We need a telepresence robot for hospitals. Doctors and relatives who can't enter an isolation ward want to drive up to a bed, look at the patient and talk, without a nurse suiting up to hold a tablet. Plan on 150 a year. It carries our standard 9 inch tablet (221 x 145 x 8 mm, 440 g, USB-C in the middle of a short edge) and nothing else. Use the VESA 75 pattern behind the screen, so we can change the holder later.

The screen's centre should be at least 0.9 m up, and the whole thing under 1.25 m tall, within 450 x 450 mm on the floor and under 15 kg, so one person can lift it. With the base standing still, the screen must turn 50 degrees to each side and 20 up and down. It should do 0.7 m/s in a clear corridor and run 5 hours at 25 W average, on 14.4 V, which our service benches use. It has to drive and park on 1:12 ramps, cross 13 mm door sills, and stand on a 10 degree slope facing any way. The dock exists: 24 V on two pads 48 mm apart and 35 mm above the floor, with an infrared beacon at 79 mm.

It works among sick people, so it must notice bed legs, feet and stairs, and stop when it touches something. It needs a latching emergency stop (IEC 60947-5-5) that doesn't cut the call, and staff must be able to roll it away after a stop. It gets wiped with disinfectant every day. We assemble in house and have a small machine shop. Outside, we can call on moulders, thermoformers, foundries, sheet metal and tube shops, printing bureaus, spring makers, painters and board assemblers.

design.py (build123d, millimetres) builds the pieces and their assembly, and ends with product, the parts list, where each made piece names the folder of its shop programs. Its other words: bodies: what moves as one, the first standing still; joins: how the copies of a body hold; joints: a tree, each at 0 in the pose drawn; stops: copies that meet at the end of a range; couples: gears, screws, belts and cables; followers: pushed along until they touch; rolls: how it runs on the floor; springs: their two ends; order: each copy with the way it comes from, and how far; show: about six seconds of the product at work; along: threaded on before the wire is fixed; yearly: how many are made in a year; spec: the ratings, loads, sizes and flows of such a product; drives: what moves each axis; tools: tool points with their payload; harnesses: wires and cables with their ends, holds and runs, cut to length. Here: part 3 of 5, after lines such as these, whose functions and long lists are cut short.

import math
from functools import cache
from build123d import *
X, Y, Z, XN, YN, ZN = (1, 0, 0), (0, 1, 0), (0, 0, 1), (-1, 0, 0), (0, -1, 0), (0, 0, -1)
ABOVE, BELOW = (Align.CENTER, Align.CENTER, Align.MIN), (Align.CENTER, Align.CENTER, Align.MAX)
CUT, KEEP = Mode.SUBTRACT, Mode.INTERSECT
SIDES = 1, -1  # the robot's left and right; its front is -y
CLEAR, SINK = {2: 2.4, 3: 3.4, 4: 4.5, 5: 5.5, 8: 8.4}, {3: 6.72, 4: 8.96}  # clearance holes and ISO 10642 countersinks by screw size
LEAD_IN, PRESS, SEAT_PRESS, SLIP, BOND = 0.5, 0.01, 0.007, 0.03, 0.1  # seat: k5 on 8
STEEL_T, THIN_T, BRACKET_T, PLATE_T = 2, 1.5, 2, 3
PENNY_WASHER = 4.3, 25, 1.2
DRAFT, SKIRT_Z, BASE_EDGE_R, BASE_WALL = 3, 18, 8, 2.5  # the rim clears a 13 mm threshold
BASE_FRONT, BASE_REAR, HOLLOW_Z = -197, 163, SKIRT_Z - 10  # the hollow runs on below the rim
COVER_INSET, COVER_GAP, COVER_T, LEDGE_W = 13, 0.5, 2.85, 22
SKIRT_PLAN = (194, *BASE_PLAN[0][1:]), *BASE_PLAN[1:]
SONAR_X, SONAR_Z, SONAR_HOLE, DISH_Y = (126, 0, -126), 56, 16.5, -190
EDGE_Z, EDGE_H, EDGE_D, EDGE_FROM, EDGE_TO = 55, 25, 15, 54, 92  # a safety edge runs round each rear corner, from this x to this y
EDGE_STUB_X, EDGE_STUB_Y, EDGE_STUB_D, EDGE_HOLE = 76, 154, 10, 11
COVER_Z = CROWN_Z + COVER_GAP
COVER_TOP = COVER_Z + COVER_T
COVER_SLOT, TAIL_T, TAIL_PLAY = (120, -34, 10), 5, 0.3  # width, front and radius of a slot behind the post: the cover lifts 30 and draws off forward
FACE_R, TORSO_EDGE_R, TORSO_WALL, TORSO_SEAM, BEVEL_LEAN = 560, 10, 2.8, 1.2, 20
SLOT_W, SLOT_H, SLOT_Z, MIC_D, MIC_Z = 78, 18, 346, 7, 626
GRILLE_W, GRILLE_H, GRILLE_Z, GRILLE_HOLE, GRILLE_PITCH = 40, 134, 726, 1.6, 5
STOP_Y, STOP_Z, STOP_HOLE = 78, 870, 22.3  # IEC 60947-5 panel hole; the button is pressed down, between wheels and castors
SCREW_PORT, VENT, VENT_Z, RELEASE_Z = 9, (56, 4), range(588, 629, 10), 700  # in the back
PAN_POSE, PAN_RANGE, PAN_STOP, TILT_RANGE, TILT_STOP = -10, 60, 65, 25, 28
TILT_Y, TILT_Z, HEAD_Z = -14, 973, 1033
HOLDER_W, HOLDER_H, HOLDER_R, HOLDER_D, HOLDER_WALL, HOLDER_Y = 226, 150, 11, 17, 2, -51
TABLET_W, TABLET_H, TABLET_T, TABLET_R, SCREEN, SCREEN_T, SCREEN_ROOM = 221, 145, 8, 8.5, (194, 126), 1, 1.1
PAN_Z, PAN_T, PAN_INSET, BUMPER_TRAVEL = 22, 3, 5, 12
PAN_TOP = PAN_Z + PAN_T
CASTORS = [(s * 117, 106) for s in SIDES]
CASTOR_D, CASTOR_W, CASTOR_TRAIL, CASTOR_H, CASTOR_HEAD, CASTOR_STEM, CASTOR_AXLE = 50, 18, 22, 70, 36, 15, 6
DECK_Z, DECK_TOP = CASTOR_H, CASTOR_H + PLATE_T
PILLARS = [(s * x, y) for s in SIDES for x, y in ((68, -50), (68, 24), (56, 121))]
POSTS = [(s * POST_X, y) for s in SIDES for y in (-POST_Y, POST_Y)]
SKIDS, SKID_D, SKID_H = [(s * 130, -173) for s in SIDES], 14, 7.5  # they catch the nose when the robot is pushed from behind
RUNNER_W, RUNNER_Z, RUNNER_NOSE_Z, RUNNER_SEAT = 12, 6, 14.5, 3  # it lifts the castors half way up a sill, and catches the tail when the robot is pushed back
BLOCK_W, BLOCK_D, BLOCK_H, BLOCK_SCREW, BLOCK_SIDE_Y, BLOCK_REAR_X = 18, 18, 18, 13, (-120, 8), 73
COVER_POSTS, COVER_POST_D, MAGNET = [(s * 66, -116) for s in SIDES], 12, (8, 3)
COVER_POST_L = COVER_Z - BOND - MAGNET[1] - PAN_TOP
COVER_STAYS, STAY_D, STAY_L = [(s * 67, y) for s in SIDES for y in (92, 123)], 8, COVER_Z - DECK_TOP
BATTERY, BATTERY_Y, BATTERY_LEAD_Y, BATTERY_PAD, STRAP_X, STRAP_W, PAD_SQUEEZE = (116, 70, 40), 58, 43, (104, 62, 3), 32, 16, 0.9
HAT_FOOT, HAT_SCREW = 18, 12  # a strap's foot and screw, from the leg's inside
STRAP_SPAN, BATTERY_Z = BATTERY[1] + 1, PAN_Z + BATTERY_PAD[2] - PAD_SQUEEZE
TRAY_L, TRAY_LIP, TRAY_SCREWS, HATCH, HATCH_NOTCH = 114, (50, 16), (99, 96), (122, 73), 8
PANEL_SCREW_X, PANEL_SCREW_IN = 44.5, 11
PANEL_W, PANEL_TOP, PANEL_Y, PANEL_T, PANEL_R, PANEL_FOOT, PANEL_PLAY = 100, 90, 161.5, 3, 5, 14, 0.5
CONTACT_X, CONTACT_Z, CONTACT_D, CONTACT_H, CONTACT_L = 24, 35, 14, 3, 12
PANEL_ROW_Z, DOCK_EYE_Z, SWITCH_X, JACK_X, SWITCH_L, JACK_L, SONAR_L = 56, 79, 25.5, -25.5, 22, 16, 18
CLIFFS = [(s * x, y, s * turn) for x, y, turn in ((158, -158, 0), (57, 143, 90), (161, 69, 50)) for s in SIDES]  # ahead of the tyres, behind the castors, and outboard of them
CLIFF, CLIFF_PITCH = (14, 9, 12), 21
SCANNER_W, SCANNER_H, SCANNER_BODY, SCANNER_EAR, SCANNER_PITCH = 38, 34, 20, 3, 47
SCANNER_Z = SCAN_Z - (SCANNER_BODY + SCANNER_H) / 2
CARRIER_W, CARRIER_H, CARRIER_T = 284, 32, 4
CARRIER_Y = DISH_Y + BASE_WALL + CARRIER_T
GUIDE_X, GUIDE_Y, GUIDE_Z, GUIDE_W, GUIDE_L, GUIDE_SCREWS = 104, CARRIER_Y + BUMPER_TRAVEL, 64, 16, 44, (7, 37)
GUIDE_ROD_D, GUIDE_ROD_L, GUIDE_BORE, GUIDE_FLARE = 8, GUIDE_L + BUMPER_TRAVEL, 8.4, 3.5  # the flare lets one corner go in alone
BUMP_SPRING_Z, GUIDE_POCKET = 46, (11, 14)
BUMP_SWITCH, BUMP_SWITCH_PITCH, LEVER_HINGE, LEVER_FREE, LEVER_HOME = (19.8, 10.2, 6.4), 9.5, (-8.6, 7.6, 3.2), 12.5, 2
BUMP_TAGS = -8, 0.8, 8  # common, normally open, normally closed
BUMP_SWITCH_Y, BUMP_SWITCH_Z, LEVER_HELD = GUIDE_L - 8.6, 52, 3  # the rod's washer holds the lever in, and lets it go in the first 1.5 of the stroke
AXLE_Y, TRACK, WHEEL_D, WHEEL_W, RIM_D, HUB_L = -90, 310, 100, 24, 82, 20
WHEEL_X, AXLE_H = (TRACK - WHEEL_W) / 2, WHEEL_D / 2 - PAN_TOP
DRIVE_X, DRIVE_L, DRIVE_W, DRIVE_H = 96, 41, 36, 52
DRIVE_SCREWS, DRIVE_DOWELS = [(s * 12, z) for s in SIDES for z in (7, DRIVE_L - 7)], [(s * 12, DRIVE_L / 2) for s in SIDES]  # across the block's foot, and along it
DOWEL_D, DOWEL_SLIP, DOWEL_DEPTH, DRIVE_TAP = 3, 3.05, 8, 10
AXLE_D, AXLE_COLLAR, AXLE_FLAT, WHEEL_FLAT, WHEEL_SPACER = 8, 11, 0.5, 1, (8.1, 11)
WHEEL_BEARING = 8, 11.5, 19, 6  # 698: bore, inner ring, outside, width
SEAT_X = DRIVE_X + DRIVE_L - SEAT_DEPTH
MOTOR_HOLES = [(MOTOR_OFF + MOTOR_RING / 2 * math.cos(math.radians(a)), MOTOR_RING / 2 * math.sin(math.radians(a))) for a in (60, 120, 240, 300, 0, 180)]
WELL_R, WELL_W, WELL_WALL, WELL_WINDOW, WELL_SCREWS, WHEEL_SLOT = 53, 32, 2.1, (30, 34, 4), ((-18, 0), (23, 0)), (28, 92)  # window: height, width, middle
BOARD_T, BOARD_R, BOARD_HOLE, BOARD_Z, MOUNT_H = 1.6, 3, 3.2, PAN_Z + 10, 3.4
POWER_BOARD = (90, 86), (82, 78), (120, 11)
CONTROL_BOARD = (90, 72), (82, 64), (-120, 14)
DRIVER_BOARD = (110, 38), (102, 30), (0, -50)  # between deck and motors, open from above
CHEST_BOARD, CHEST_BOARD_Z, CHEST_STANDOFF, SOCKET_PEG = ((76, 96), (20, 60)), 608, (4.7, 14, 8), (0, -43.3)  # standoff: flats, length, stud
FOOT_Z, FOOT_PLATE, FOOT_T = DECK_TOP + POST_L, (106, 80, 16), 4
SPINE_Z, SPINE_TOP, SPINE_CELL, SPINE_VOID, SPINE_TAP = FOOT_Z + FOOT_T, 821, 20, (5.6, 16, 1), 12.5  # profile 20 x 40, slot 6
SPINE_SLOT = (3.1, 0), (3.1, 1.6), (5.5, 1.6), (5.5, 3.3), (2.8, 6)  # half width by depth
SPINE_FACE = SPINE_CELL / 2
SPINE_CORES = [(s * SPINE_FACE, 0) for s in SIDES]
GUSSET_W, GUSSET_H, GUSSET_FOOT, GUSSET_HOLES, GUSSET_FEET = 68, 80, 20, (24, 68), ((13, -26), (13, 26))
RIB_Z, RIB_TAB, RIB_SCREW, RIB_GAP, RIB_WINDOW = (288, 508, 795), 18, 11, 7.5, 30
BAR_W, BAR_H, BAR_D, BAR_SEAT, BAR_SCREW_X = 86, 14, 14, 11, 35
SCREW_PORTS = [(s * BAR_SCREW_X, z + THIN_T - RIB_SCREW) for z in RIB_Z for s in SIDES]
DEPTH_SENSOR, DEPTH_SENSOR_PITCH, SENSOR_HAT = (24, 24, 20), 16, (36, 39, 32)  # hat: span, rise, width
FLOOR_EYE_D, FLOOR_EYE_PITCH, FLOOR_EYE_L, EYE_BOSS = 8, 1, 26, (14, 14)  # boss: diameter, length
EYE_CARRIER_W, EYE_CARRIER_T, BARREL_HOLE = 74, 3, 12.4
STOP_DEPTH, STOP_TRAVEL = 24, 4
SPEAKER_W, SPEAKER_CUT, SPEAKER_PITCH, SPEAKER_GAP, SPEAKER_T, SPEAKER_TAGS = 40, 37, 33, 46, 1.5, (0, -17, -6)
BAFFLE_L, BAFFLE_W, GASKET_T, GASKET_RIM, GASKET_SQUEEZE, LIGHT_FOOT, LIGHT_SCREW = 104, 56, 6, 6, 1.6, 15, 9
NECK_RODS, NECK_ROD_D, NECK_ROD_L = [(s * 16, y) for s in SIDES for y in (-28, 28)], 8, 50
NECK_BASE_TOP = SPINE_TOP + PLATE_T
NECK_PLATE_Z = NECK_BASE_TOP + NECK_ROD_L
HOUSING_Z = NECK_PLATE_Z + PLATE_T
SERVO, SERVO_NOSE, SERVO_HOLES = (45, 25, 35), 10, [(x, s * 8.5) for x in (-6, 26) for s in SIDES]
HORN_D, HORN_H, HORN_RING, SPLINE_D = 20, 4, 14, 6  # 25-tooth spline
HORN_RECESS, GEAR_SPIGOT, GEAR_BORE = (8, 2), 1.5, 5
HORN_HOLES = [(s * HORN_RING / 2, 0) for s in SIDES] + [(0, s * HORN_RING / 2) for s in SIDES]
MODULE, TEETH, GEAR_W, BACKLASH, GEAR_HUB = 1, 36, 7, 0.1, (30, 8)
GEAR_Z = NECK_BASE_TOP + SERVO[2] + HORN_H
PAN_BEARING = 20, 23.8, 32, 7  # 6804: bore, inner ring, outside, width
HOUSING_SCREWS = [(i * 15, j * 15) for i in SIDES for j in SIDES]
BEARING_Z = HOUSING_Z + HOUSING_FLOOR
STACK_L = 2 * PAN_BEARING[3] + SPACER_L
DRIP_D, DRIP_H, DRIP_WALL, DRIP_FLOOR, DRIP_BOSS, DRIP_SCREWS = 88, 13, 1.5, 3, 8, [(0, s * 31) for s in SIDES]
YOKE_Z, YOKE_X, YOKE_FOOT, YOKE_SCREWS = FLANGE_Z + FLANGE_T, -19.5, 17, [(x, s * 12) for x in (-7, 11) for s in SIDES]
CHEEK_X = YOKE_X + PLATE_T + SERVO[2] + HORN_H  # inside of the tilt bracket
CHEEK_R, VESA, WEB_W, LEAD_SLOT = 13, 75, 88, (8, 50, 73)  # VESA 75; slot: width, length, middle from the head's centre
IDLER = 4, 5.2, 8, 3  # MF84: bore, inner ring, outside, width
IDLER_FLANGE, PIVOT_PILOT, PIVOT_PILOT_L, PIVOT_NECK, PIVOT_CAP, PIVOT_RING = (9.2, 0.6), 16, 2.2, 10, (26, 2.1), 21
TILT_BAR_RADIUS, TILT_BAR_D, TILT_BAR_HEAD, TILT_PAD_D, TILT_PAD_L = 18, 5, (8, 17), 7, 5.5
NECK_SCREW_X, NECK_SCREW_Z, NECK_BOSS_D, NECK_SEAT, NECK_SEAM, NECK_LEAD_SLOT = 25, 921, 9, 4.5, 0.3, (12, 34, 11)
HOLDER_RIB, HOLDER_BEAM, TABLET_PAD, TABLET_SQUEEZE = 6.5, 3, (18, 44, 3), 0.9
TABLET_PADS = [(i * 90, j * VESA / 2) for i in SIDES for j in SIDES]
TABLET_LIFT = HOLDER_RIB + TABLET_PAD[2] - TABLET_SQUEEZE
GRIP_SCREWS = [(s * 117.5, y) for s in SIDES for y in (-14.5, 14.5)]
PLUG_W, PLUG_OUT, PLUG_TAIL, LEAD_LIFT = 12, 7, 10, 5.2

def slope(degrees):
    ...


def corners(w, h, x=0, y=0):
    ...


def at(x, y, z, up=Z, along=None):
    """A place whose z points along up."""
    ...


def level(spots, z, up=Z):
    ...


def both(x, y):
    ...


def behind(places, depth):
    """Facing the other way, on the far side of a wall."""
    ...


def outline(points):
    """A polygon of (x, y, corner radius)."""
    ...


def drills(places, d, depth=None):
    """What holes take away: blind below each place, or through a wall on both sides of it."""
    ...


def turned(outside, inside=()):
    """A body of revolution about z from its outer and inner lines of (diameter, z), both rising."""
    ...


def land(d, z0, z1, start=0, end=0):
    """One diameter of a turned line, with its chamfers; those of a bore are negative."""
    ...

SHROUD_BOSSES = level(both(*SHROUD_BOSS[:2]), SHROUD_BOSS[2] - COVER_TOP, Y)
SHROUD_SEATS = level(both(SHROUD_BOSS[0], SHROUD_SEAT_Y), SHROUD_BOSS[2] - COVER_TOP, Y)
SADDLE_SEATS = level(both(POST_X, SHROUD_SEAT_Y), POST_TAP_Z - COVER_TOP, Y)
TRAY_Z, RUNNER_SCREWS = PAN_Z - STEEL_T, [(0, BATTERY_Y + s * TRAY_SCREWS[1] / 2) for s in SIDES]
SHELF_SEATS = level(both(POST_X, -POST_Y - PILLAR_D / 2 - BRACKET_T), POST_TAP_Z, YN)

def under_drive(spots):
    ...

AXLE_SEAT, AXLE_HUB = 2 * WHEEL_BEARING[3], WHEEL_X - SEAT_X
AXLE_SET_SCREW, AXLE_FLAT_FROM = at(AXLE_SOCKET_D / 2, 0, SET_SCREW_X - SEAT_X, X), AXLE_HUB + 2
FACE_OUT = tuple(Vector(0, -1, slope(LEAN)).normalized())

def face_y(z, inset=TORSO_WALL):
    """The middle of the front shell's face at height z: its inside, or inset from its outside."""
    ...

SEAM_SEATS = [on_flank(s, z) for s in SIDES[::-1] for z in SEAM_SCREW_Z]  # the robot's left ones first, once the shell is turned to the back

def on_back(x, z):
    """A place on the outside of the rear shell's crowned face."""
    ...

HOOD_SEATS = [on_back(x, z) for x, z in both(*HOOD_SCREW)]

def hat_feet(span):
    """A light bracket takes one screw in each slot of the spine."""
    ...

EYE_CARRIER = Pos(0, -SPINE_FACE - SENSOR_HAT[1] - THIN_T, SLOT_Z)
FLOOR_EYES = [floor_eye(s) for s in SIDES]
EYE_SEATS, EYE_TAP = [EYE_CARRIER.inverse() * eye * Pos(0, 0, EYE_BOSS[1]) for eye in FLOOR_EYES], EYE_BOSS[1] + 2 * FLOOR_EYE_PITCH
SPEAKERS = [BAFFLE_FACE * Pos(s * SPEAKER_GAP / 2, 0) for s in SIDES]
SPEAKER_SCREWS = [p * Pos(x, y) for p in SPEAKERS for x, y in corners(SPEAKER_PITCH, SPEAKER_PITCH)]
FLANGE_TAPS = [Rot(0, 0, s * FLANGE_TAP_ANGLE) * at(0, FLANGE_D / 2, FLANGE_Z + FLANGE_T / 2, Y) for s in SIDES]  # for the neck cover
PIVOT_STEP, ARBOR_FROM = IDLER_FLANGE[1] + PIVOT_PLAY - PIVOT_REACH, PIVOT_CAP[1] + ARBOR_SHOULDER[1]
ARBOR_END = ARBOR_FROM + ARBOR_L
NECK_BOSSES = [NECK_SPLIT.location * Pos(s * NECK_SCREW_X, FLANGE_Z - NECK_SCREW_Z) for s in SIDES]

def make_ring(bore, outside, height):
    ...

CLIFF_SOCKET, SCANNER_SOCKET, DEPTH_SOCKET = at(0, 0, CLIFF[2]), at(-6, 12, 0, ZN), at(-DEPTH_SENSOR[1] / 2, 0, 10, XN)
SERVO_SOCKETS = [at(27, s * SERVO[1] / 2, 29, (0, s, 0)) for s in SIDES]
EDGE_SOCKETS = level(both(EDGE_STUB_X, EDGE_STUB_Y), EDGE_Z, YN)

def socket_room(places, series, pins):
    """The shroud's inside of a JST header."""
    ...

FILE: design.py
@cache
def make_wheel_hub():
    with BuildPart() as hub:
        add(make_ring(RIM_D - 8, RIM_D, WHEEL_W))
        Cylinder(11, HUB_L, align=ABOVE)
        with Locations((0, 0, WHEEL_W / 2)):
            Cylinder(RIM_D / 2 - 1, 4)
            with PolarLocations(RIM_D / 4, 6):
                Box(RIM_D / 2 - 4, 3, 14)
        Hole(AXLE_D / 2)
        with Locations((0, AXLE_D / 2 - WHEEL_FLAT + 1, 3)):
            Box(AXLE_D, 2, HUB_L - 3, align=ABOVE)
    return hub.part


@cache
def make_tyre():
    with BuildPart() as tyre:
        Cylinder(WHEEL_D / 2, WHEEL_W, align=ABOVE)
        fillet(tyre.edges().filter_by(GeomType.CIRCLE), 5)
        Hole(RIM_D / 2)
    return tyre.part


@cache
def make_castor_stem():  # the mounting face lies on z = 0
    return turned([*land(17, -8.3, -6.3), *land(12, -6.3, -4), *land(CASTOR_HEAD, -4, 0, 0, 1), *land(8, 0, CASTOR_STEM, 0, 1)])


@cache
def make_castor_fork():
    axle, inside = CASTOR_D / 2 - CASTOR_H, CASTOR_W + 4
    with BuildPart() as fork:
        extrude(Plane.YZ * outline([(-12, -5, 0), (CASTOR_TRAIL - 5, axle - 7, 6), (CASTOR_TRAIL + 10, axle - 7, 6), (12, -5, 0)]), amount=inside / 2 + 2, both=True)
        Box(inside, 2 * CASTOR_D, 2 * CASTOR_H, mode=CUT)
        add(Pos(0, 0, -6.25) * make_ring(12.1, CASTOR_HEAD, 2.2))
        with Locations(at(0, CASTOR_TRAIL, axle, X)):
            Cylinder(CASTOR_AXLE / 2, inside + 8)
    return fork.part


@cache
def make_castor_wheel():
    with BuildPart() as wheel:
        Cylinder(CASTOR_D / 2, CASTOR_W)
        fillet(wheel.edges().filter_by(GeomType.CIRCLE), 4)
        Cylinder(CASTOR_AXLE + 1, CASTOR_W + 3.6)
        Hole(CASTOR_AXLE / 2 + 0.05)
    return wheel.part


def make_battery():
    with BuildPart() as pack:
        Box(*BATTERY, align=ABOVE)
        fillet(pack.edges(), 3)
    return pack.part


@cache
def make_panel_unit(thread, length, face, recess, pins=0):
    """A threaded barrel with a bezel: sonar, main switch, release button, charge socket or dock receiver."""
    with BuildPart() as unit:
        add(turned([*land(thread, -length, 0, LEAD_IN), *land(thread + 3, 0, 2, 0, 0.8)]))
        add(drills([(0, 0, 2)], face, recess), mode=CUT)
        if pins:
            add(socket_room([at(0, 0, -length, ZN)], "PH", pins), mode=CUT)
    return unit.part


@cache
def make_floor_sensor():
    with BuildPart() as sensor:
        add(turned(land(FLOOR_EYE_D, 0, FLOOR_EYE_L, LEAD_IN, LEAD_IN)))
        add(drills([at(0, 0, 0, ZN)], 5, 0.3), mode=CUT)
        add(socket_room([(0, 0, FLOOR_EYE_L)], "SH", 3), mode=CUT)
    return sensor.part


@cache
def make_left_safety_edge():  # a hollow rubber profile, as it lies on the skirt
    (x0, y0, _), (x1, y1, r) = SKIRT_PLAN[1:]
    wall = Pos(EDGE_FROM, y1 + BOND - (EDGE_Z - SKIRT_Z) * slope(DRAFT), EDGE_Z) * Rot(DRAFT, 0, 0)
    profile = outline([(0, -EDGE_H / 2, 0), (EDGE_D, -EDGE_H / 2, 10), (EDGE_D, EDGE_H / 2, 10), (0, EDGE_H / 2, 0)])
    with BuildPart() as edge:
        with BuildLine(Plane.XY.offset(EDGE_Z)) as path:
            FilletPolyline((EDGE_FROM, y1), (x1, y1), (x1 + (x0 - x1) * (EDGE_TO - y1) / (y0 - y1), EDGE_TO), radius=r)
        sweep(wall * (Plane.YZ * profile), path.wire())
        with Locations(EDGE_SOCKETS[0]):
            Cylinder(EDGE_STUB_D / 2, y1 - EDGE_STUB_Y, align=BELOW)
        add(socket_room(EDGE_SOCKETS[:1], "PH", 2), mode=CUT)
    return edge.part


def make_right_safety_edge():
    with BuildPart() as edge:
        mirror(make_left_safety_edge(), about=Plane.YZ)
    return edge.part


@cache
def make_cliff_sensor():
    with BuildPart() as sensor:
        with BuildSketch():
            SlotCenterToCenter(CLIFF_PITCH, 7)
            with GridLocations(CLIFF_PITCH, 0, 2, 1):
                Circle(CLEAR[2] / 2, mode=CUT)
        extrude(amount=2)
        Box(*CLIFF, align=ABOVE)
        add(drills([at(s * 3, 0, 0, ZN) for s in SIDES], 4.5, 1.5), mode=CUT)
        add(socket_room([CLIFF_SOCKET], "PH", 3), mode=CUT)
    return sensor.part


@cache
def make_bump_switch():
    with BuildPart() as case:
        with Locations((0, 2.2)):
            Box(*BUMP_SWITCH, align=ABOVE)
        with GridLocations(BUMP_SWITCH_PITCH, 0, 2, 1):
            Hole(2.35 / 2)
        with Locations(LEVER_HINGE):
            Cylinder(0.65, 3.8, mode=CUT)
        with Locations(*[(x, -6.1, BUMP_SWITCH[2] / 2) for x in BUMP_TAGS]):
            Box(0.5, 6.4, 3.2)
    return case.part


@cache
def make_bump_lever():
    with BuildPart() as lever:
        with Locations(Location(LEVER_HINGE, (0, 0, LEVER_HELD))):
            Cylinder(0.6, 3.6)
            Box(16, 0.3, 3.6, align=(Align.MIN, Align.CENTER, Align.CENTER))
    return lever.part


def make_laser_scanner():
    with BuildPart() as scanner:
        with BuildSketch():
            SlotCenterToCenter(SCANNER_PITCH, 8)
            with GridLocations(SCANNER_PITCH, 0, 2, 1):
                Circle(BOARD_HOLE / 2, mode=CUT)
        extrude(amount=SCANNER_EAR)
        with BuildSketch():
            RectangleRounded(SCANNER_W, SCANNER_W, 6)
        extrude(amount=SCANNER_BODY)
        add(turned(land(SCANNER_W - 3, SCANNER_BODY, SCANNER_H, 0, 1.5)))
        add(socket_room([SCANNER_SOCKET], "PH", 4), mode=CUT)
    return scanner.part


def make_depth_sensor():
    w, h, d = DEPTH_SENSOR
    with BuildPart() as sensor:
        with BuildSketch():
            RectangleRounded(h, w, 6)
        extrude(amount=d)
        add(drills([(0, y, d) for y in (-5, 5)], 8, 1), mode=CUT)
        add(drills([at(0, s * DEPTH_SENSOR_PITCH / 2, 0, ZN) for s in SIDES], 3, 7), mode=CUT)
        add(socket_room([DEPTH_SOCKET], "PH", 4), mode=CUT)
    return sensor.part


@cache
def make_speaker():
    with BuildPart() as speaker:
        with BuildSketch():
            RectangleRounded(SPEAKER_W, SPEAKER_W, 3.5)
            with Locations(*corners(SPEAKER_PITCH, SPEAKER_PITCH)):
                Circle(BOARD_HOLE / 2, mode=CUT)
        extrude(amount=SPEAKER_T)
        add(turned([*land(30, -18, -8), (26, -8), (SPEAKER_CUT - 1, 0)]))
        add(turned([(12, -4), (33, SPEAKER_T)]), mode=CUT)
        with Locations(SPEAKER_TAGS):
            Box(10, 4, 1, align=(Align.CENTER, Align.MIN, Align.CENTER))
    return speaker.part


def make_microphone():
    return turned([*land(10, -7, -2), *land(14, -2, 0)])


def make_stop_button():
    with BuildPart() as body:
        add(turned([*land(20, -STOP_DEPTH, -13), *land(22, -13, 0), *land(29.5, 0, 8, 0, 1.5)]))
        add(drills([(0, 0, 8)], 16.1, 12), mode=CUT)
    return body.part


def make_stop_mushroom():
    with BuildPart() as head:
        add(turned([*land(16, 1, 8 + STOP_TRAVEL), *land(30, 8 + STOP_TRAVEL, 22)]))
        fillet(head.edges().group_by(Axis.Z)[-1], 5)
    return head.part


@cache
def make_servo():
    """Stands on z = 0 about its output; the case runs along +x, with a bus socket in each side."""
    length, width, height = SERVO
    with BuildPart() as case:
        extrude(outline([(-SERVO_NOSE, -width / 2, 4), (length - SERVO_NOSE, -width / 2, 2), (length - SERVO_NOSE, width / 2, 2), (-SERVO_NOSE, width / 2, 4)]), amount=height)
        add(drills([(0, 0, height)], SPLINE_D + 2 * SLIP, 6), mode=CUT)
        add(drills([at(x, y, 0, ZN) for x, y in SERVO_HOLES], 3, 6), mode=CUT)
        add(socket_room(SERVO_SOCKETS, "EH", 3), mode=CUT)
    return case.part


@cache
def make_servo_horn():  # its face lies on z = 0
    with BuildPart() as horn:
        add(turned([*land(SPLINE_D, -HORN_H - 5.9, 0.3 - HORN_H), *land(HORN_D, 0.3 - HORN_H, 0)]))
        add(drills(HORN_HOLES, 3), mode=CUT)
        add(drills([(0, 0)], *HORN_RECESS), mode=CUT)
    return horn.part


def make_tablet():
    with BuildPart() as tablet:
        with BuildSketch():
            RectangleRounded(TABLET_W, TABLET_H, TABLET_R)
        extrude(amount=TABLET_T)
        fillet(tablet.edges().group_by(Axis.Z)[0], 2)
        with Locations((0, 0, TABLET_T)):
            Box(*[side + 2 * SCREEN_ROOM for side in SCREEN], SCREEN_T, align=BELOW, mode=CUT)
        add(drills([(0, (TABLET_H + SCREEN[1]) / 4, TABLET_T)], 4, 0.6), mode=CUT)  # camera
        with Locations(at(TABLET_W / 2, 0, TABLET_T / 2, X)):
            Box(8.4, 2.6, 7, align=BELOW, mode=CUT)  # USB-C
    return tablet.part


def make_screen():
    with BuildPart() as screen:
        Box(*SCREEN, SCREEN_T, align=BELOW)
    return screen.part


def make_tablet_plug():
    """A USB-C plug that turns its cable back behind the tablet. In the holder's frame."""
    with BuildPart() as plug:
        with Locations((TABLET_W / 2, 0, LEAD_LIFT - 2.7)):
            Box(PLUG_OUT, PLUG_W, 13, align=(Align.MIN, Align.CENTER, Align.MIN))
            Box(PLUG_TAIL, PLUG_W - 4, 5.4, align=(Align.MAX, Align.CENTER, Align.MIN))
        with Locations(at(TABLET_W / 2, 0, TABLET_LIFT + TABLET_T / 2, X)):
            Box(8.4, 2.6, 6.5, align=BELOW)
    return plug.part


# ---------------------------------------------------------------- where the copies stand

HERE, BACK, PAN = Location(), Rot(0, 0, 180), Rot(0, 0, PAN_POSE)
DRIVES = [at(0, AXLE_Y, WHEEL_D / 2, (s, 0, 0), Z) for s in SIDES]  # the right drive is the left one turned round
TILT, HEAD = PAN * at(0, TILT_Y, TILT_Z, YN), PAN * at(0, HOLDER_Y, HEAD_Z, YN)
PANEL, SHROUD = Pos(0, PANEL_Y, PAN_TOP), Pos(0, 0, COVER_TOP)
PAN_SERVO, PINION = at(MODULE * TEETH, 0, NECK_BASE_TOP, Z, Y), Pos(MODULE * TEETH, 0, GEAR_Z) * Rot(0, 0, 180 / TEETH)
TILT_SERVO = PAN * at(YOKE_X + PLATE_T, TILT_Y, TILT_Z, X, ZN)
SENSOR_BRACKET, BAFFLE = at(0, -SPINE_FACE, SLOT_Z, YN, Z), at(0, -SPINE_FACE, GRILLE_Z, YN, Z)
SCANNER, DEPTH = Pos(0, 0, SCANNER_Z), SENSOR_BRACKET * Pos(0, 0, SENSOR_HAT[1] + THIN_T + EYE_CARRIER_T)
STOP_BUTTON, RELEASE_BUTTON = Pos(0, STOP_Y, STOP_Z), on_back(0, RELEASE_Z)
MICROPHONE = at(0, face_y(MIC_Z) + BOND, MIC_Z, FACE_OUT)
SLOT_LIP, SLOT_FLOOR = SPINE_SLOT[1][1], SPINE_SLOT[-1][1]


def on_blocks(places):
    return [drive * Pos(0, 0, DRIVE_X) * place for drive in DRIVES for place in places]


def on_axles(*xs):
    return [drive * Pos(0, 0, x) for drive in DRIVES for x in xs]


def on_tilt(x, up, y=0, z=0):
    return PAN * at(x, TILT_Y + y, TILT_Z + z, up)


def on_skirt(y, side):
    (x0, y0, _), (x1, y1, _) = SKIRT_PLAN[:2] if y < SKIRT_PLAN[1][1] else SKIRT_PLAN[1:]
    spread = (x1 - x0) / (y1 - y0)
    return Location((side * (x0 + spread * (y - y0)), y, PAN_TOP), -side * (90 + math.degrees(math.atan(spread))))


IDLER_SEAT = on_tilt(YOKE_X + IDLER[3] - IDLER_FLANGE[1], XN)
TILT_PIVOT = on_tilt(-CHEEK_X - PLATE_T, XN)
BALANCE = TILT_PIVOT * Pos(0, 0, ARBOR_FROM + 0.1) * BACK
BOARD_SCREWS = [spot for _, pattern, middle in (POWER_BOARD, CONTROL_BOARD, DRIVER_BOARD) for spot in corners(*pattern, *middle)]
CHEST_SCREWS = [at(x, SPINE_FACE, z, Y, Z) for x, z in corners(*CHEST_BOARD[1], 0, CHEST_BOARD_Z)]
STRAP_FEET = corners(2 * STRAP_X, STRAP_SPAN + 2 * HAT_SCREW, 0, BATTERY_Y)
BLOCKS = [wall * Pos(0, -BASE_WALL - (PAN_TOP - SKIRT_Z) * slope(DRAFT))
          for s in SIDES for wall in (*[on_skirt(y, s) for y in BLOCK_SIDE_Y], Pos(s * BLOCK_REAR_X, BASE_REAR, PAN_TOP))]
BUMP_SWITCH_X = GUIDE_X - GUIDE_W / 2 - BUMP_SWITCH[2]  # the free face of each, on its guide's inboard side
BUMP_SWITCHES = [at(x, GUIDE_Y + BUMP_SWITCH_Y, BUMP_SWITCH_Z, XN, Z) for x in (BUMP_SWITCH_X + BUMP_SWITCH[2], -BUMP_SWITCH_X)]
GUIDE_FEET = [(s * GUIDE_X, GUIDE_Y + y) for s in SIDES for y in GUIDE_SCREWS]
CLIFF_SEATS = [Location((x, y, PAN_TOP), turn) for x, y, turn in CLIFFS]
CONTACTS = [at(s * CONTACT_X, PANEL_Y, CONTACT_Z, Y) for s in SIDES]
MAIN_SWITCH, JACK, REAR_SONAR = [at(x, PANEL_Y, PANEL_ROW_Z, Y) for x in (SWITCH_X, JACK_X, 0)]
DOCK_EYE = at(0, PANEL_Y, DOCK_EYE_Z, Y)
SONARS = [at(x, DISH_Y, SONAR_Z, YN) for x in SONAR_X]
FRONT_BARS = [Pos(0, face_y(z + RIB_SCREW) + BAR_D, z + RIB_SCREW) for z in RIB_Z]
REAR_BARS = [BACK * Pos(0, face_y(z) + BAR_D, z) for _, z in SCREW_PORTS[::2]]

SPINE_SEATS = {  # where screws enter the spine's slots, and what they clamp
    "Gusset slot screw": ([at(s * SPINE_CELL, 0, SPINE_Z + z, (s, 0, 0), Z) for s in SIDES for z in GUSSET_HOLES], BRACKET_T),
    "Rib screw": ([at(s * SPINE_FACE, -SPINE_FACE, z + RIB_SCREW, YN, Z) for z in RIB_Z for s in SIDES], THIN_T),
    "Bracket screw": ([place * Pos(x, y) for place, span in ((SENSOR_BRACKET, SENSOR_HAT[0]), (BAFFLE, BAFFLE_L)) for x, y in hat_feet(span)], THIN_T),
}
SPINE_TAPS = {4: SPINE_SEATS["Rib screw"][0] + SPINE_SEATS["Bracket screw"][0], 3: CHEST_SCREWS}
MOUNTS = {  # cable tie mounts: what each is stuck to, and where; the cable runs along x
    **{name: ("Chassis pan-1", at(x, y, PAN_TOP, Z, along)) for name, x, y, along in (
        ("lane", -84, -52, YN), ("nose", 0, -106, YN), ("inner left", 44, -134, X), ("inner right", -44, -134, XN),
        ("front left", 104, -118, X), ("front right", -104, -118, XN), ("link left", 46, -3, XN), ("link right", -30, -3, XN))},
    **{name: ("Deck-1", at(x, y, DECK_TOP, Z, along)) for name, x, y, along in (
        ("panel", 14, 94, YN), ("rear", -14, 94, YN), ("rear left", 62, 62, X), ("rear right", -62, 62, XN),
        ("deck", -64, 6, XN), ("deck left", 62, -6, Y), ("deck right", -64, -8, X), ("deck middle", 10, 34, X), ("tail", 55, 106, X), ("flank", 106, 86, X))},
    **{name: ("Spine-1", at(0, SPINE_FACE, z, Y, Z)) for name, z in (("foot", 274), ("hip", 353), ("waist", 478), ("chest", 708), ("collar", 773))},
    **{name: ("Spine-1", at(s * SPINE_CELL, 0, z, (s, 0, 0), Z)) for name, s, z in (("slot", 1, 368), ("depth", 1, 428), ("eyes", 1, 545), ("speakers", 1, 673), ("microphone", -1, 603))},
    "neck": ("Tilt servo-1", TILT_SERVO * at(26.5, SERVO[1] / 2, 18, Y, XN)),
    "head": ("Tilt bracket-1", HEAD * at(34, 0, -PLATE_T, ZN)),
}

AT = {
    # chassis
    "Board standoff": level(BOARD_SCREWS, PAN_Z),
    "Board screw": level(BOARD_SCREWS, BOARD_Z + BOARD_T),
    "Castor stem": level(CASTORS, CASTOR_H),
    "Castor fork": level(CASTORS, CASTOR_H),
    "Castor wheel": [at(x, y + CASTOR_TRAIL, CASTOR_D / 2, X) for x, y in CASTORS],
    "Castor nut": level(CASTORS, DECK_TOP),
    "Nose skid": level(SKIDS, PAN_Z, ZN),
    "Skid screw": level(SKIDS, PAN_TOP),
    "Battery pad": [Pos(0, BATTERY_Y, z) for z in (PAN_Z, BATTERY_Z + BATTERY[2])],
    "Battery strap": [at(x, y, PAN_Z, Z, Y) for x, y in both(STRAP_X, BATTERY_Y)],
    "Strap nut": level(STRAP_FEET, PAN_Z + STEEL_T),
    "Strap screw": level(STRAP_FEET, TRAY_Z, ZN),
    "Tray nut": level(corners(*TRAY_SCREWS, 0, BATTERY_Y), PAN_TOP),
    "Tray screw": level(corners(*TRAY_SCREWS, 0, BATTERY_Y), TRAY_Z, ZN),
    "Runner nut": level(RUNNER_SCREWS, PAN_Z),
    "Runner screw": level(RUNNER_SCREWS, TRAY_Z - RUNNER_SEAT, ZN),
    "Cliff sensor": CLIFF_SEATS,
    "Cliff screw": [seat * Pos(s * CLIFF_PITCH / 2, 0, 2) for seat in CLIFF_SEATS for s in SIDES],
    "Panel insert": level(both(PANEL_SCREW_X, PANEL_Y - PANEL_SCREW_IN), PAN_TOP, ZN),
    "Panel screw": level(both(PANEL_SCREW_X, PANEL_Y - PANEL_SCREW_IN), PAN_Z, ZN),
    "Charge contact": CONTACTS,
    "Contact nut": behind(CONTACTS, PANEL_T),
    "Terminal nut": behind(CONTACTS, PANEL_T + 4),
    "Socket nut": behind([JACK, DOCK_EYE], PANEL_T),
    "Switch nut": behind([MAIN_SWITCH], PANEL_T),
    "Rear sonar nut": behind([REAR_SONAR], PANEL_T),
    "Pillar": level(PILLARS, PAN_TOP),
    "Pillar screw": level(PILLARS, PAN_Z, ZN),
    "Deck screw": level(PILLARS, DECK_TOP),
    "Post standoff": level(POSTS, DECK_TOP),
    "Post screw": level(POSTS, DECK_Z, ZN),
    "Shelf screw": SHELF_SEATS,
    "Scanner screw": level(both(SCANNER_PITCH / 2, 0), SCANNER_Z + SCANNER_EAR),
    "Scanner nut": level(both(SCANNER_PITCH / 2, 0), SCANNER_Z - BRACKET_T, ZN),
    # bumper and covers
    "Sonar": SONARS,
    "Sonar nut": behind(SONARS, BASE_WALL + CARRIER_T),
    "Guide rod": level(both(GUIDE_X, CARRIER_Y), GUIDE_Z, Y),
    "Carrier screw": level(both(GUIDE_X, CARRIER_Y - CARRIER_T), GUIDE_Z, YN),
    "Rod washer": level(both(GUIDE_X, CARRIER_Y + GUIDE_ROD_L), GUIDE_Z, Y),
    "Rod screw": level(both(GUIDE_X, CARRIER_Y + GUIDE_ROD_L + PENNY_WASHER[2]), GUIDE_Z, Y),
    "Bumper spring": level(both(GUIDE_X, CARRIER_Y), BUMP_SPRING_Z, Y),
    "Spring seat screw": level(both(GUIDE_X, CARRIER_Y), BUMP_SPRING_Z, Y),
    "Bumper guide": level(both(GUIDE_X, GUIDE_Y), PAN_TOP),
    "Guide insert": level(GUIDE_FEET, PAN_TOP, ZN),
    "Guide screw": level(GUIDE_FEET, PAN_Z, ZN),
    "Bump switch": BUMP_SWITCHES,
    "Bump lever": BUMP_SWITCHES,
    "Bump switch screw": [at(s * BUMP_SWITCH_X, GUIDE_Y + BUMP_SWITCH_Y, BUMP_SWITCH_Z + k * BUMP_SWITCH_PITCH / 2, (-s, 0, 0)) for s in SIDES for k in SIDES],
    "Skirt block": BLOCKS,
    "Block insert": [place * at(0, -BLOCK_SCREW, 0, ZN) for place in BLOCKS],
    "Skirt screw": [place * at(0, -BLOCK_SCREW, -PAN_T, ZN) for place in BLOCKS],
    "Cover post": level(COVER_POSTS, PAN_TOP),
    "Cover insert": level(COVER_POSTS, PAN_TOP, ZN),
    "Cover screw": level(COVER_POSTS, PAN_Z, ZN),
    "Post magnet": level(COVER_POSTS, PAN_TOP + COVER_POST_L - MAGNET[1]),
    "Cover magnet": level(COVER_POSTS, PAN_TOP + COVER_POST_L),
    "Cover stay": level(COVER_STAYS, DECK_TOP),
    "Stay screw": level(COVER_STAYS, DECK_Z, ZN),
    "Tail screw": level(COVER_STAYS, COVER_Z + TAIL_T),
    "Shroud insert": [SHROUD * place for place in SHROUD_BOSSES],
    "Shroud screw": [SHROUD * place for place in SHROUD_SEATS],
    "Saddle screw": [SHROUD * place for place in SADDLE_SEATS],
    # wheel drives
    "Drive block": on_axles(DRIVE_X),
    "Drive dowel": on_blocks([place * Pos(0, 0, 0.5 - DOWEL_DEPTH) for place in under_drive(DRIVE_DOWELS)]),
    "Drive screw": on_blocks([place * Pos(0, 0, PAN_T) for place in under_drive(DRIVE_SCREWS)]),
    "Wheel bearing outer": on_axles(SEAT_X, SEAT_X + WHEEL_BEARING[3]),
    "Wheel bearing inner": on_axles(SEAT_X, SEAT_X + WHEEL_BEARING[3]),
    "Wheel circlip": on_axles(SEAT_X + 2 * WHEEL_BEARING[3]),
    "Axle": on_axles(SEAT_X),
    "Axle set screw": [axle * AXLE_SET_SCREW for axle in on_axles(SEAT_X)],
    "Gearmotor": on_axles(DRIVE_X),
    "Motor shaft": on_axles(DRIVE_X),
    "Motor screw": on_blocks(level(MOTOR_HOLES[:4], DRIVE_L)),
    "Wheel spacer": on_axles(SEAT_X + AXLE_SEAT),
    "Wheel hub": on_axles(WHEEL_X),
    "Tyre": on_axles(WHEEL_X),
    "Wheel washer": on_axles(WHEEL_X + HUB_L),
    "Wheel screw": on_axles(WHEEL_X + HUB_L + 1),
    "Wheel well": on_axles(DRIVE_X + DRIVE_L),
    "Well screw": on_blocks(level(WELL_SCREWS, DRIVE_L + WELL_WALL)),
    # torso
    "Foot screw": level(POSTS, SPINE_Z),
    "Spine screw": level(SPINE_CORES, FOOT_Z, ZN),
    "Gusset": [turn * Pos(SPINE_CELL, 0, SPINE_Z) for turn in (HERE, BACK)],
    "Gusset screw": [turn * Pos(SPINE_CELL + x, y, SPINE_Z + BRACKET_T) for turn in (HERE, BACK) for x, y in GUSSET_FEET],
    "Gusset nut": [turn * at(SPINE_CELL + x, y, FOOT_Z, ZN) for turn in (HERE, BACK) for x, y in GUSSET_FEET],
    **{name: [seat * Pos(0, 0, t) for seat in seats] for name, (seats, t) in SPINE_SEATS.items()},
    "Slot nut": [seat * Pos(0, 0, -SLOT_LIP) for seat in SPINE_SEATS["Gusset slot screw"][0]],
    "Chest standoff": [seat * Pos(0, 0, -SLOT_FLOOR) for seat in CHEST_SCREWS],
    "Chest screw": [seat * Pos(0, 0, CHEST_STANDOFF[1] - SLOT_FLOOR + BOARD_T) for seat in CHEST_SCREWS],
    "Front bar": FRONT_BARS,
    "Bar insert": [bar * at(s * BAR_SCREW_X, 0, 0, Y) for bar in FRONT_BARS for s in SIDES],
    "Front shell screw": [bar * at(s * BAR_SCREW_X, THIN_T, 0, Y) for bar in FRONT_BARS for s in SIDES],
    "Rear bar": REAR_BARS,
    "Rib nut": [bar * at(s * BAR_SCREW_X, THIN_T, 0, Y) for bar in REAR_BARS for s in SIDES],
    "Rear shell screw": [bar * at(s * BAR_SCREW_X, -BAR_SEAT, 0, YN) for bar in REAR_BARS for s in SIDES],
    "Hood insert": behind(HOOD_SEATS, 0),
    "Hood screw": behind(HOOD_SEATS, TORSO_WALL),
    "Release nut": behind([RELEASE_BUTTON], TORSO_WALL + SLIP),
    "Lower seam strip": [HERE, BACK],
    "Upper seam strip": [HERE, BACK],
    "Seam insert": [BACK * seat * Pos(0, 0, -TORSO_WALL - LEAD_IN) for seat in SEAM_SEATS],
    "Seam screw": [BACK * seat for seat in SEAM_SEATS],
    "Sensor screw": [SENSOR_BRACKET * at(0, s * DEPTH_SENSOR_PITCH / 2, SENSOR_HAT[1], ZN) for s in SIDES],
    "Floor sensor": FLOOR_EYES,
    "Floor sensor nut": [EYE_CARRIER * seat for seat in EYE_SEATS],
    "Speaker": [BAFFLE * place for place in SPEAKERS],
    "Speaker screw": [BAFFLE * place * Pos(0, 0, SPEAKER_T) for place in SPEAKER_SCREWS],
    "Speaker nut": behind([BAFFLE * place for place in SPEAKER_SCREWS], THIN_T),
    # neck and head
    "Neck base screw": level(SPINE_CORES, NECK_BASE_TOP),
    "Neck standoff": level(NECK_RODS, NECK_BASE_TOP),
    "Neck standoff screw": level(NECK_RODS, SPINE_TOP, ZN),
    "Neck plate screw": level(NECK_RODS, HOUSING_Z),
    "Drip tray screw": level(DRIP_SCREWS, HOUSING_Z + DRIP_H),
    "Pan servo screw": [PAN_SERVO * at(x, y, -PLATE_T, ZN) for x, y in SERVO_HOLES],
    "Gear screw": [PINION * Pos(x, y, GEAR_W) for x, y in HORN_HOLES],
    "Housing screw": level(HOUSING_SCREWS, NECK_PLATE_Z, ZN),
    "Pan bearing outer": [Pos(0, 0, BEARING_Z + z) for z in (0, STACK_L - PAN_BEARING[3])],
    "Pan bearing inner": [Pos(0, 0, BEARING_Z + z) for z in (0, STACK_L - PAN_BEARING[3])],
    "Yoke screw": [PAN * place for place in level(YOKE_SCREWS, YOKE_Z + PLATE_T)],
    "Tilt servo screw": [TILT_SERVO * at(x, y, -PLATE_T, ZN) for x, y in SERVO_HOLES],
    "Horn screw": [on_tilt(CHEEK_X + PLATE_T, X, y, z) for y, z in HORN_HOLES],
    "Stop bar screw": [on_tilt(CHEEK_X + PLATE_T, X, -TILT_BAR_RADIUS)],
    "Arbor washer": [TILT_PIVOT * Pos(0, 0, ARBOR_END)],
    "Arbor screw": [TILT_PIVOT * Pos(0, 0, ARBOR_END + PENNY_WASHER[2])],
    "Tilt pivot screw": [on_tilt(-CHEEK_X - PLATE_T - PIVOT_CAP[1], XN, 0, s * PIVOT_RING / 2) for s in SIDES],
    "Neck insert": [PAN * boss * Pos(0, 0, -NECK_SEAM / 2) for boss in NECK_BOSSES],
    "Neck screw": [PAN * boss * Pos(0, 0, NECK_SEAT) for boss in NECK_BOSSES + FLANGE_TAPS],
    "Holder insert": [HEAD * place for place in level(corners(VESA, VESA), 0, ZN)],
    "Holder screw": [HEAD * place for place in level(corners(VESA, VESA), -PLATE_T, ZN)],
    "Tablet pad": [HEAD * place for place in level(TABLET_PADS, HOLDER_RIB)],
    "Side grip": [HEAD, HEAD * BACK],
    "Grip insert": [HEAD * place for place in level(GRIP_SCREWS, HOLDER_WALL, ZN)],
    "Grip screw": [HEAD * place for place in level(GRIP_SCREWS, -HOLDER_BEAM, ZN)],
    "Tie mount": [place for _, place in MOUNTS.values()],
}
PAN_SCREWS = "Drive screw", "Guide screw", "Skid screw", "Panel screw", "Skirt screw", "Cover screw"


# ---------------------------------------------------------------- words for the product

SHEET_STEEL, YOKE_STEEL, SHEET_ALU = "steel DC01", "structural steel S355", "aluminium 5052-H32"
BAR_STEEL, BAR_ALU, STAINLESS = "free-cutting steel 11SMnPb30", "aluminium 6061-T6", "stainless steel 303"
GEARMOTOR = "gear motor 37 mm, 12 V 12 W, 50:1 steel spur gears, 135 rpm at 0.5 N m, 1.5 N m peak, magnetic encoder, power-off brake that holds 0.65 N m at the output"
BUS_SERVO = "bus servo 45 x 25 x 35, 7.4 V, 345:1 metal gears, 1.9 N m stall, 12-bit magnetic encoder"
WHEEL = "drive wheel 100 x 24, polyurethane on nylon, bore 8, 7 over its flat"
CASTOR = "swivel castor 50 x 18, rubber tyre, stem M8 x 15, 40 kg"
MICROSWITCH = "bumper snap switch with plain lever, case 20 x 10, 5 A, solder tags"
EMERGENCY_STOP = "emergency stop button 22 mm, short body, 30 mm head, twist release, 1 NC, 3 A"
IDLER_BEARING = "flanged ball bearing MF84ZZ, 4 x 8 x 3"
TABLET = "tablet computer 9 inch with camera, radio and its own battery, USB-C 5 V 7 W"


def made(material, finish):
    return {"material": material, "finish": finish}


def with_folders(pieces):
    return {name: entry if "bought" in entry else {"folder": name.lower().replace(" ", "_"), **entry} for name, entry in pieces.items()}


def unit(name, material, finish, grams, **more):
    return {"bought": name, "material": material, "finish": finish, "grams": grams, **more}


def point(place, x=0, y=0, z=0):
    return [round(v, 3) for v in (place * Pos(x, y, z)).position]


def way(place, direction=Z):
    return [round(v, 5) for v in (place * Pos(direction)).position - place.position]


def thread(d, pitch, place, length, male=False):
    return {"male": male, "d": d, "pitch": pitch, "from": point(place), "to": point(place, z=length)}


def barrel(name, d, length, finish, grams):
    return unit(name, "PA6", finish, grams, threads=[thread(d, 1, HERE, -length, male=True)])


def panel_nut(d, pitch, height, grams):
    return unit(f"panel nut M{d} x {pitch}", "brass", "nickel", grams, threads=[thread(d, pitch, HERE, height)])


def hammer_nut(d, pitch):
    return unit(f"hammer nut for profile 20, slot 6, M{d}, steel", "mild steel", "zinc steel", 1.2, threads=[thread(d, pitch, Pos(0, 0, 1.3), -4.4)])


LARGE_WASHER = unit("penny washer 4.3 x 25 x 1.2", "steel", "blackened steel", 4.5)
SONAR = barrel("ultrasonic range sensor 40 kHz, M16, 5 V 0.1 W, with JST PH 3 socket", 16, SONAR_L, "#26262a plastic", 8)
SAFETY_EDGE = "pressure-sensitive safety edge 25 x 15 x 165, self-adhesive, 8k2 end resistor, 10 mm overtravel, with JST PH 2 socket"
SERVO_CASE = unit(BUS_SERVO, "PA6-GF30", "black plastic", 51, threads=[thread(3, 0.5, Pos(x, y), 6) for x, y in SERVO_HOLES])
SERVO_HORN = unit(BUS_SERVO, "aluminium", "aluminium", 4, threads=[thread(3, 0.5, Pos(x, y), 0.3 - HORN_H) for x, y in HORN_HOLES])


def copies(*names, share=(0, 1)):
    """The copies of these pieces, or the k-th of n equal shares of each."""
    k, n = share
    counts = [(name, len(AT.get(name, [HERE]))) for name in names]
    return [f"{name}-{i + 1}" for name, count in counts for i in range(count * k // n, count * (k + 1) // n)]


def joined(kind, host, *names):
    hosts = copies(host)
    return [[copy, one, kind] for k, one in enumerate(hosts) for copy in copies(*names, share=(k, len(hosts)))]


def put(names, direction=Z, travel=60, share=(0, 1)):
    """One step; "@" names a group, and " + " parts the pieces of one unit."""
    return {"put": [names] if names[0] == "@" else copies(*names.split(" + "), share=share), "from": direction, "travel": travel}


def mounts_on(name):
    return [copy for copy, (host, _) in zip(copies("Tie mount"), MOUNTS.values()) if host in copies(name)]


def drive_in(*names, share=(0, 1), travel=20):
    return bring_in(copies(*names, share=share), travel)


def bring_in(fasteners, travel=20):
    """Steps that bring these copies in, each along its own axis."""
    steps = {}
    for copy in fasteners:
        name, _, number = copy.rpartition("-")
        steps.setdefault((name, tuple(way(AT[name][int(number) - 1]))), []).append(copy)
    return [{"put": group, "from": direction, "travel": travel} for (_, direction), group in steps.items()]


def bench(name, first, *steps, share=(0, 1), direction=Z, travel=120):
    """A group that is built aside on its first piece, and the step that puts it in."""
    return [{"group": name, "steps": [{"put": copies(*first.split(" + "), share=share)}, *steps]}, put("@" + name, direction, travel)]


def with_inserts(name, insert, k, direction):
    one = k, len(AT[name])
    return bench(f"{name.lower()} {k + 1}", name, *drive_in(insert, share=one), share=one, direction=direction)


def slide_steps(k, side):
    one = k, 2
    return [*drive_in("Bumper spring", share=one, travel=40),
            *bench(f"{side} guide", "Bumper guide", *drive_in("Guide insert", share=one), put("Bump switch + Bump lever", (-SIDES[k], 0, 0), share=one),
                   *drive_in("Bump switch screw", share=one), share=one, direction=Y), *drive_in("Rod washer", "Rod screw", share=one)]


def skirt_steps(k, side):
    """A half of the skirt slides in sideways, with its safety edge."""
    name = f"{side} skirt"
    return [{"group": name, "steps": [{"put": copies(name.capitalize())}, put(f"{side.title()} safety edge", Y)]},
            {"put": ["@" + name], "path": [[SIDES[k] * (LEDGE_W - COVER_INSET + 2), 0, 0], [SIDES[k] * 70, 60, 0]]}]


def strip_steps(k, one):
    """A seam strip takes its inserts, and is bonded into the front shell with its bead on the shell's edge."""
    name = f"seam strip {k + 1}"
    return [{"group": name, "steps": [{"put": [one]}, *drive_in("Seam insert", share=(k, len(STRIPS)))]}, put("@" + name, Y)]


def wheel_steps(k, side):
    one, out, inward = (k, 2), (SIDES[k], 0, 0), (-SIDES[k], 0, 0)
    axle = bench(f"{side} axle", "Axle", *[put("Wheel bearing outer + Wheel bearing inner", out, share=(2 * k + i, 4)) for i in (0, 1)], share=one, direction=out)
    return [*bench(f"{side} drive", "Drive block", *drive_in("Drive dowel", share=one), *axle, put("Wheel circlip", out, share=one),
                   put("Gearmotor + Motor shaft", inward, share=one), *drive_in("Motor screw", "Axle set screw", "Wheel well", "Well screw", "Wheel spacer", share=one, travel=55),
                   put("Wheel hub + Tyre", out, share=one), *drive_in("Wheel washer", "Wheel screw", share=one), share=one), *drive_in("Drive screw", share=one)]


def gusset_steps(k, side):
    """Its nuts hang on their screws, and slide into the spine's slot with it."""
    one = k, 2
    return bench(f"{side} gusset", "Gusset", *drive_in("Gusset slot screw", share=one), put("Slot nut", (-SIDES[k], 0, 0), 20, one), share=one, direction=ZN)


def hinge(name, on, place, axis, **more):
    return {"name": name, "type": "hinge", "on": on, "moves": name, "at": place, "axis": axis, **more}


NAMED_SIDES = list(enumerate(("left", "right")))
RIBS = "Lower rib", "Middle rib", "Upper rib"
STRIPS = [one for k, _ in NAMED_SIDES for one in copies("Lower seam strip", "Upper seam strip", share=(k, 2))]
HEAD_LEFT, HEAD_RIGHT, HEAD_FRONT, HEAD_BACK = [way(PAN, d) for d in (X, XN, YN, Y)]


# ---------------------------------------------------------------- wiring
#
# Rail   Source                          Rating  Feeds
# 24 V   socket or dock, a diode each    3 A     5 V converter; charger: 2 A, then 16.6 V (Battery). 100 uF and a suppressor damp live plugging
# 14.4 V pack, 7.5 A fuse, main switch   7.5 A   5 V converter, motor relay
# 14.4 V pack, 0.75 A resettable fuse    0.4 A   brake release button, also while switched off (Trunk, Stop, Motor supply)
# 14.4 V behind the motor relay          7.5 A   bridges and brakes (Motor supply), 7.4 V converter
# 7.4 V  converter behind the relay      3 A     pan and tilt servo (Trunk, Neck); its 4 A limit bears one stalled (2.5 A) beside one at rated load
# 5 V    converter, off under 13.2 V     3 A     controller (Logic link, 1.1 A fuse); chest board and tablet (Trunk); each sensor branch has a 0.5 A resettable fuse
# 3.3 V  regulator on each logic board   0.3 A   microcontrollers, wheel encoders, hands-free module
#
# Charging: the 24 V takes over the 5 V converter through a diode and the motor relay is dropped, so that only the pack's current passes the charger.
# The controller reads the charger's state and shuts it down at 0.2 A (Logic link); its own 6.6 h timer and the pack's thermistor stop it too.
# Wheel motors and their encoders: DRV8871 bridges, held to 12 V and 2.9 A, and to 0.5 N m in slowing down (Left motor, Right motor), timers of the controller (Driver link).
# Their brakes, 12 V 2 W each, are applied by springs whenever the robot stands; a relay on the driver board lifts them.
# While the button on the back is held, the pack lifts them, and the robot rolls freely: nothing loads the motors. The controller reads that line (Driver link).
# The 5 V converter goes off once the pack has stayed under 13.2 V for 10 s, which leaves a reserve for lifting the brakes. It stays off until 24 V comes in.
# Servos and their encoders: one-wire bus of the chest board (Neck). The balanced tilt is limited to 0.4 N m, 10 N at the holder's edge.
# Sonars, cliff sensors, bump switches, safety edges, dock receiver, scanner: inputs of the controller (Front sensors, Rear sensors, Scanner).
# Floor sensors and depth sensor: inputs of the chest board (Slot sensors). The scanner's four shadows, of 6 degrees and all abeam, are masked.
# Speed: 0.7 m/s while both floor sensors see the floor and nothing is within 0.5 m; else 0.2 m/s, which ends within the bumper's stroke.
# Sills, to 13 mm, are taken forward and square at 0.3 m/s once the way beyond is seen clear. In reverse 0.1 m/s, which ends within the safety edges' overtravel.
# Stop button: in series with both relays' coils and the precharge (Stop, Trunk, Motor supply), so it cuts bridges and servos, lets the brakes fall and leaves the tablet on.
# The controller reads the motor rail: it closes the relays only once that is precharged, and not again if it stayed up during a stop.
# Sound: the chest board is the tablet's Bluetooth hands-free set, with echo cancelling; the USB lead carries charge and commands.

MOTOR_SUPPLY, LOGIC_LINK = "VMOT RELEASE STOP_IN GND", "GND ENABLE STOP_SENSE BAT_SENSE INLET_SENSE VMOT_SENSE CHARGING CHARGE_FAULT CHARGE_OFF"
DRIVER_LINK = "+3V3 GND L_IN1 L_IN2 R_IN1 R_IN2 L_A L_B R_A R_B BRAKE_OFF RELEASE_SENSE"
TRUNK_LINK, SERVO_BUS = "UPLINK GND DOWNLINK", "GND +7V4 SERVO"
SOCKETS = {  # the net of each pin
    "Power board": {"J1": "GND BAT+", "J2": "FUSED VBAT", "J3": "JACK GND DOCK GND", "J4": MOTOR_SUPPLY,
                    "J5": "+5V STOP_OUT +7V4 RELEASE GND STOP_IN GND RELEASE_OUT", "J6": "5V_LOGIC " + LOGIC_LINK, "J7": "NTC GND"},
    "Driver board": {"J1": MOTOR_SUPPLY, "J2": DRIVER_LINK, "J3": "L_M1 L_M2 L_BRAKE GND GND +3V3 L_A L_B", "J4": "R_M1 R_M2 R_BRAKE GND GND +3V3 R_A R_B"},
    "Controller board": {"J1": "+5V " + LOGIC_LINK, "J2": DRIVER_LINK,
                         "J3": "5V_FRONT GND CLIFF1 5V_FRONT GND CLIFF2 5V_FRONT GND SONAR1 5V_FRONT GND SONAR2 5V_FRONT GND SONAR3 GND BUMP1 GND BUMP2 -",
                         "J4": "5V_REAR GND CLIFF3 5V_REAR GND CLIFF4 5V_REAR GND CLIFF5 5V_REAR GND CLIFF6 5V_REAR GND BEACON 5V_REAR GND SONAR4 GND EDGE1 GND EDGE2",
                         "J5": "5V_SCAN GND SCAN_PWM SCAN_DATA", "J6": TRUNK_LINK},
    "Chest board": {"J1": "+5V STOP_OUT +7V4 GND STOP_IN GND", "J2": TRUNK_LINK + " RELEASE RELEASE_OUT", "J3": "5V_SLOT GND DEPTH_RX DEPTH_TX",
                    "J4": "VBUS USB_DM USB_DP GND CC", "J5": SERVO_BUS, "J6": SERVO_BUS, "J7": "SPK+ SPK- SPK+ SPK-", "J8": "MIC GND",
                    "J9": "STOP_OUT STOP_IN - RELEASE_OUT RELEASE", "J10": "5V_SLOT GND FLOOR1 5V_SLOT GND FLOOR2"},
}


def socket(board, ref, **more):
    return {"board": f"{board} board-1", "ref": ref, **more}


def end(copy, by, place, **more):
    return {"on": copy, "by": by, "at": point(place), "out": way(place), "row": way(place, X), **more}


def ties(d, *names, **more):
    """Holds for a bundle of this diameter."""
    return {name: {"tie": f"Tie mount-{list(MOUNTS).index(name) + 1}", "at": point(MOUNTS[name][1], z=MOUNT_H + d / 2), "along": way(MOUNTS[name][1], X), **more} for name in names}


def harness(name, after, ends, holds, runs, *groups, **more):
    """A group of wires: first pin on a board, first pin at the far end, size, colours, amps."""
    wires = []
    for start, finish, size, colours, amps in groups:
        (near, pin), (far, far_pin) = start.split("."), finish.split(".")
        for k, colour in enumerate(colours.split()):
            pins = (near, int(pin) + k), (far, int(far_pin) + k)
            nets = [SOCKETS[ends[e]["board"].removesuffix("-1")][ends[e]["ref"]].split()[n - 1] for e, n in pins if "board" in ends[e]]
            wires.append([">".join(dict.fromkeys(nets)), *[f"{e}.{n}" for e, n in pins], f"{size} {colour}", amps])
    return {"name": name, "after": after, "ends": ends, "holds": holds, "runs": runs, "wires": wires, **more}


BOARDS_IN, BATTERY_IN, DECK_ON, CHEST_ON = [copies(name)[-1] for name in ("Board screw", "Tray screw", "Deck screw", "Chest screw")]
SENSOR_LEAD = "AWG28", "red black yellow", 0.03
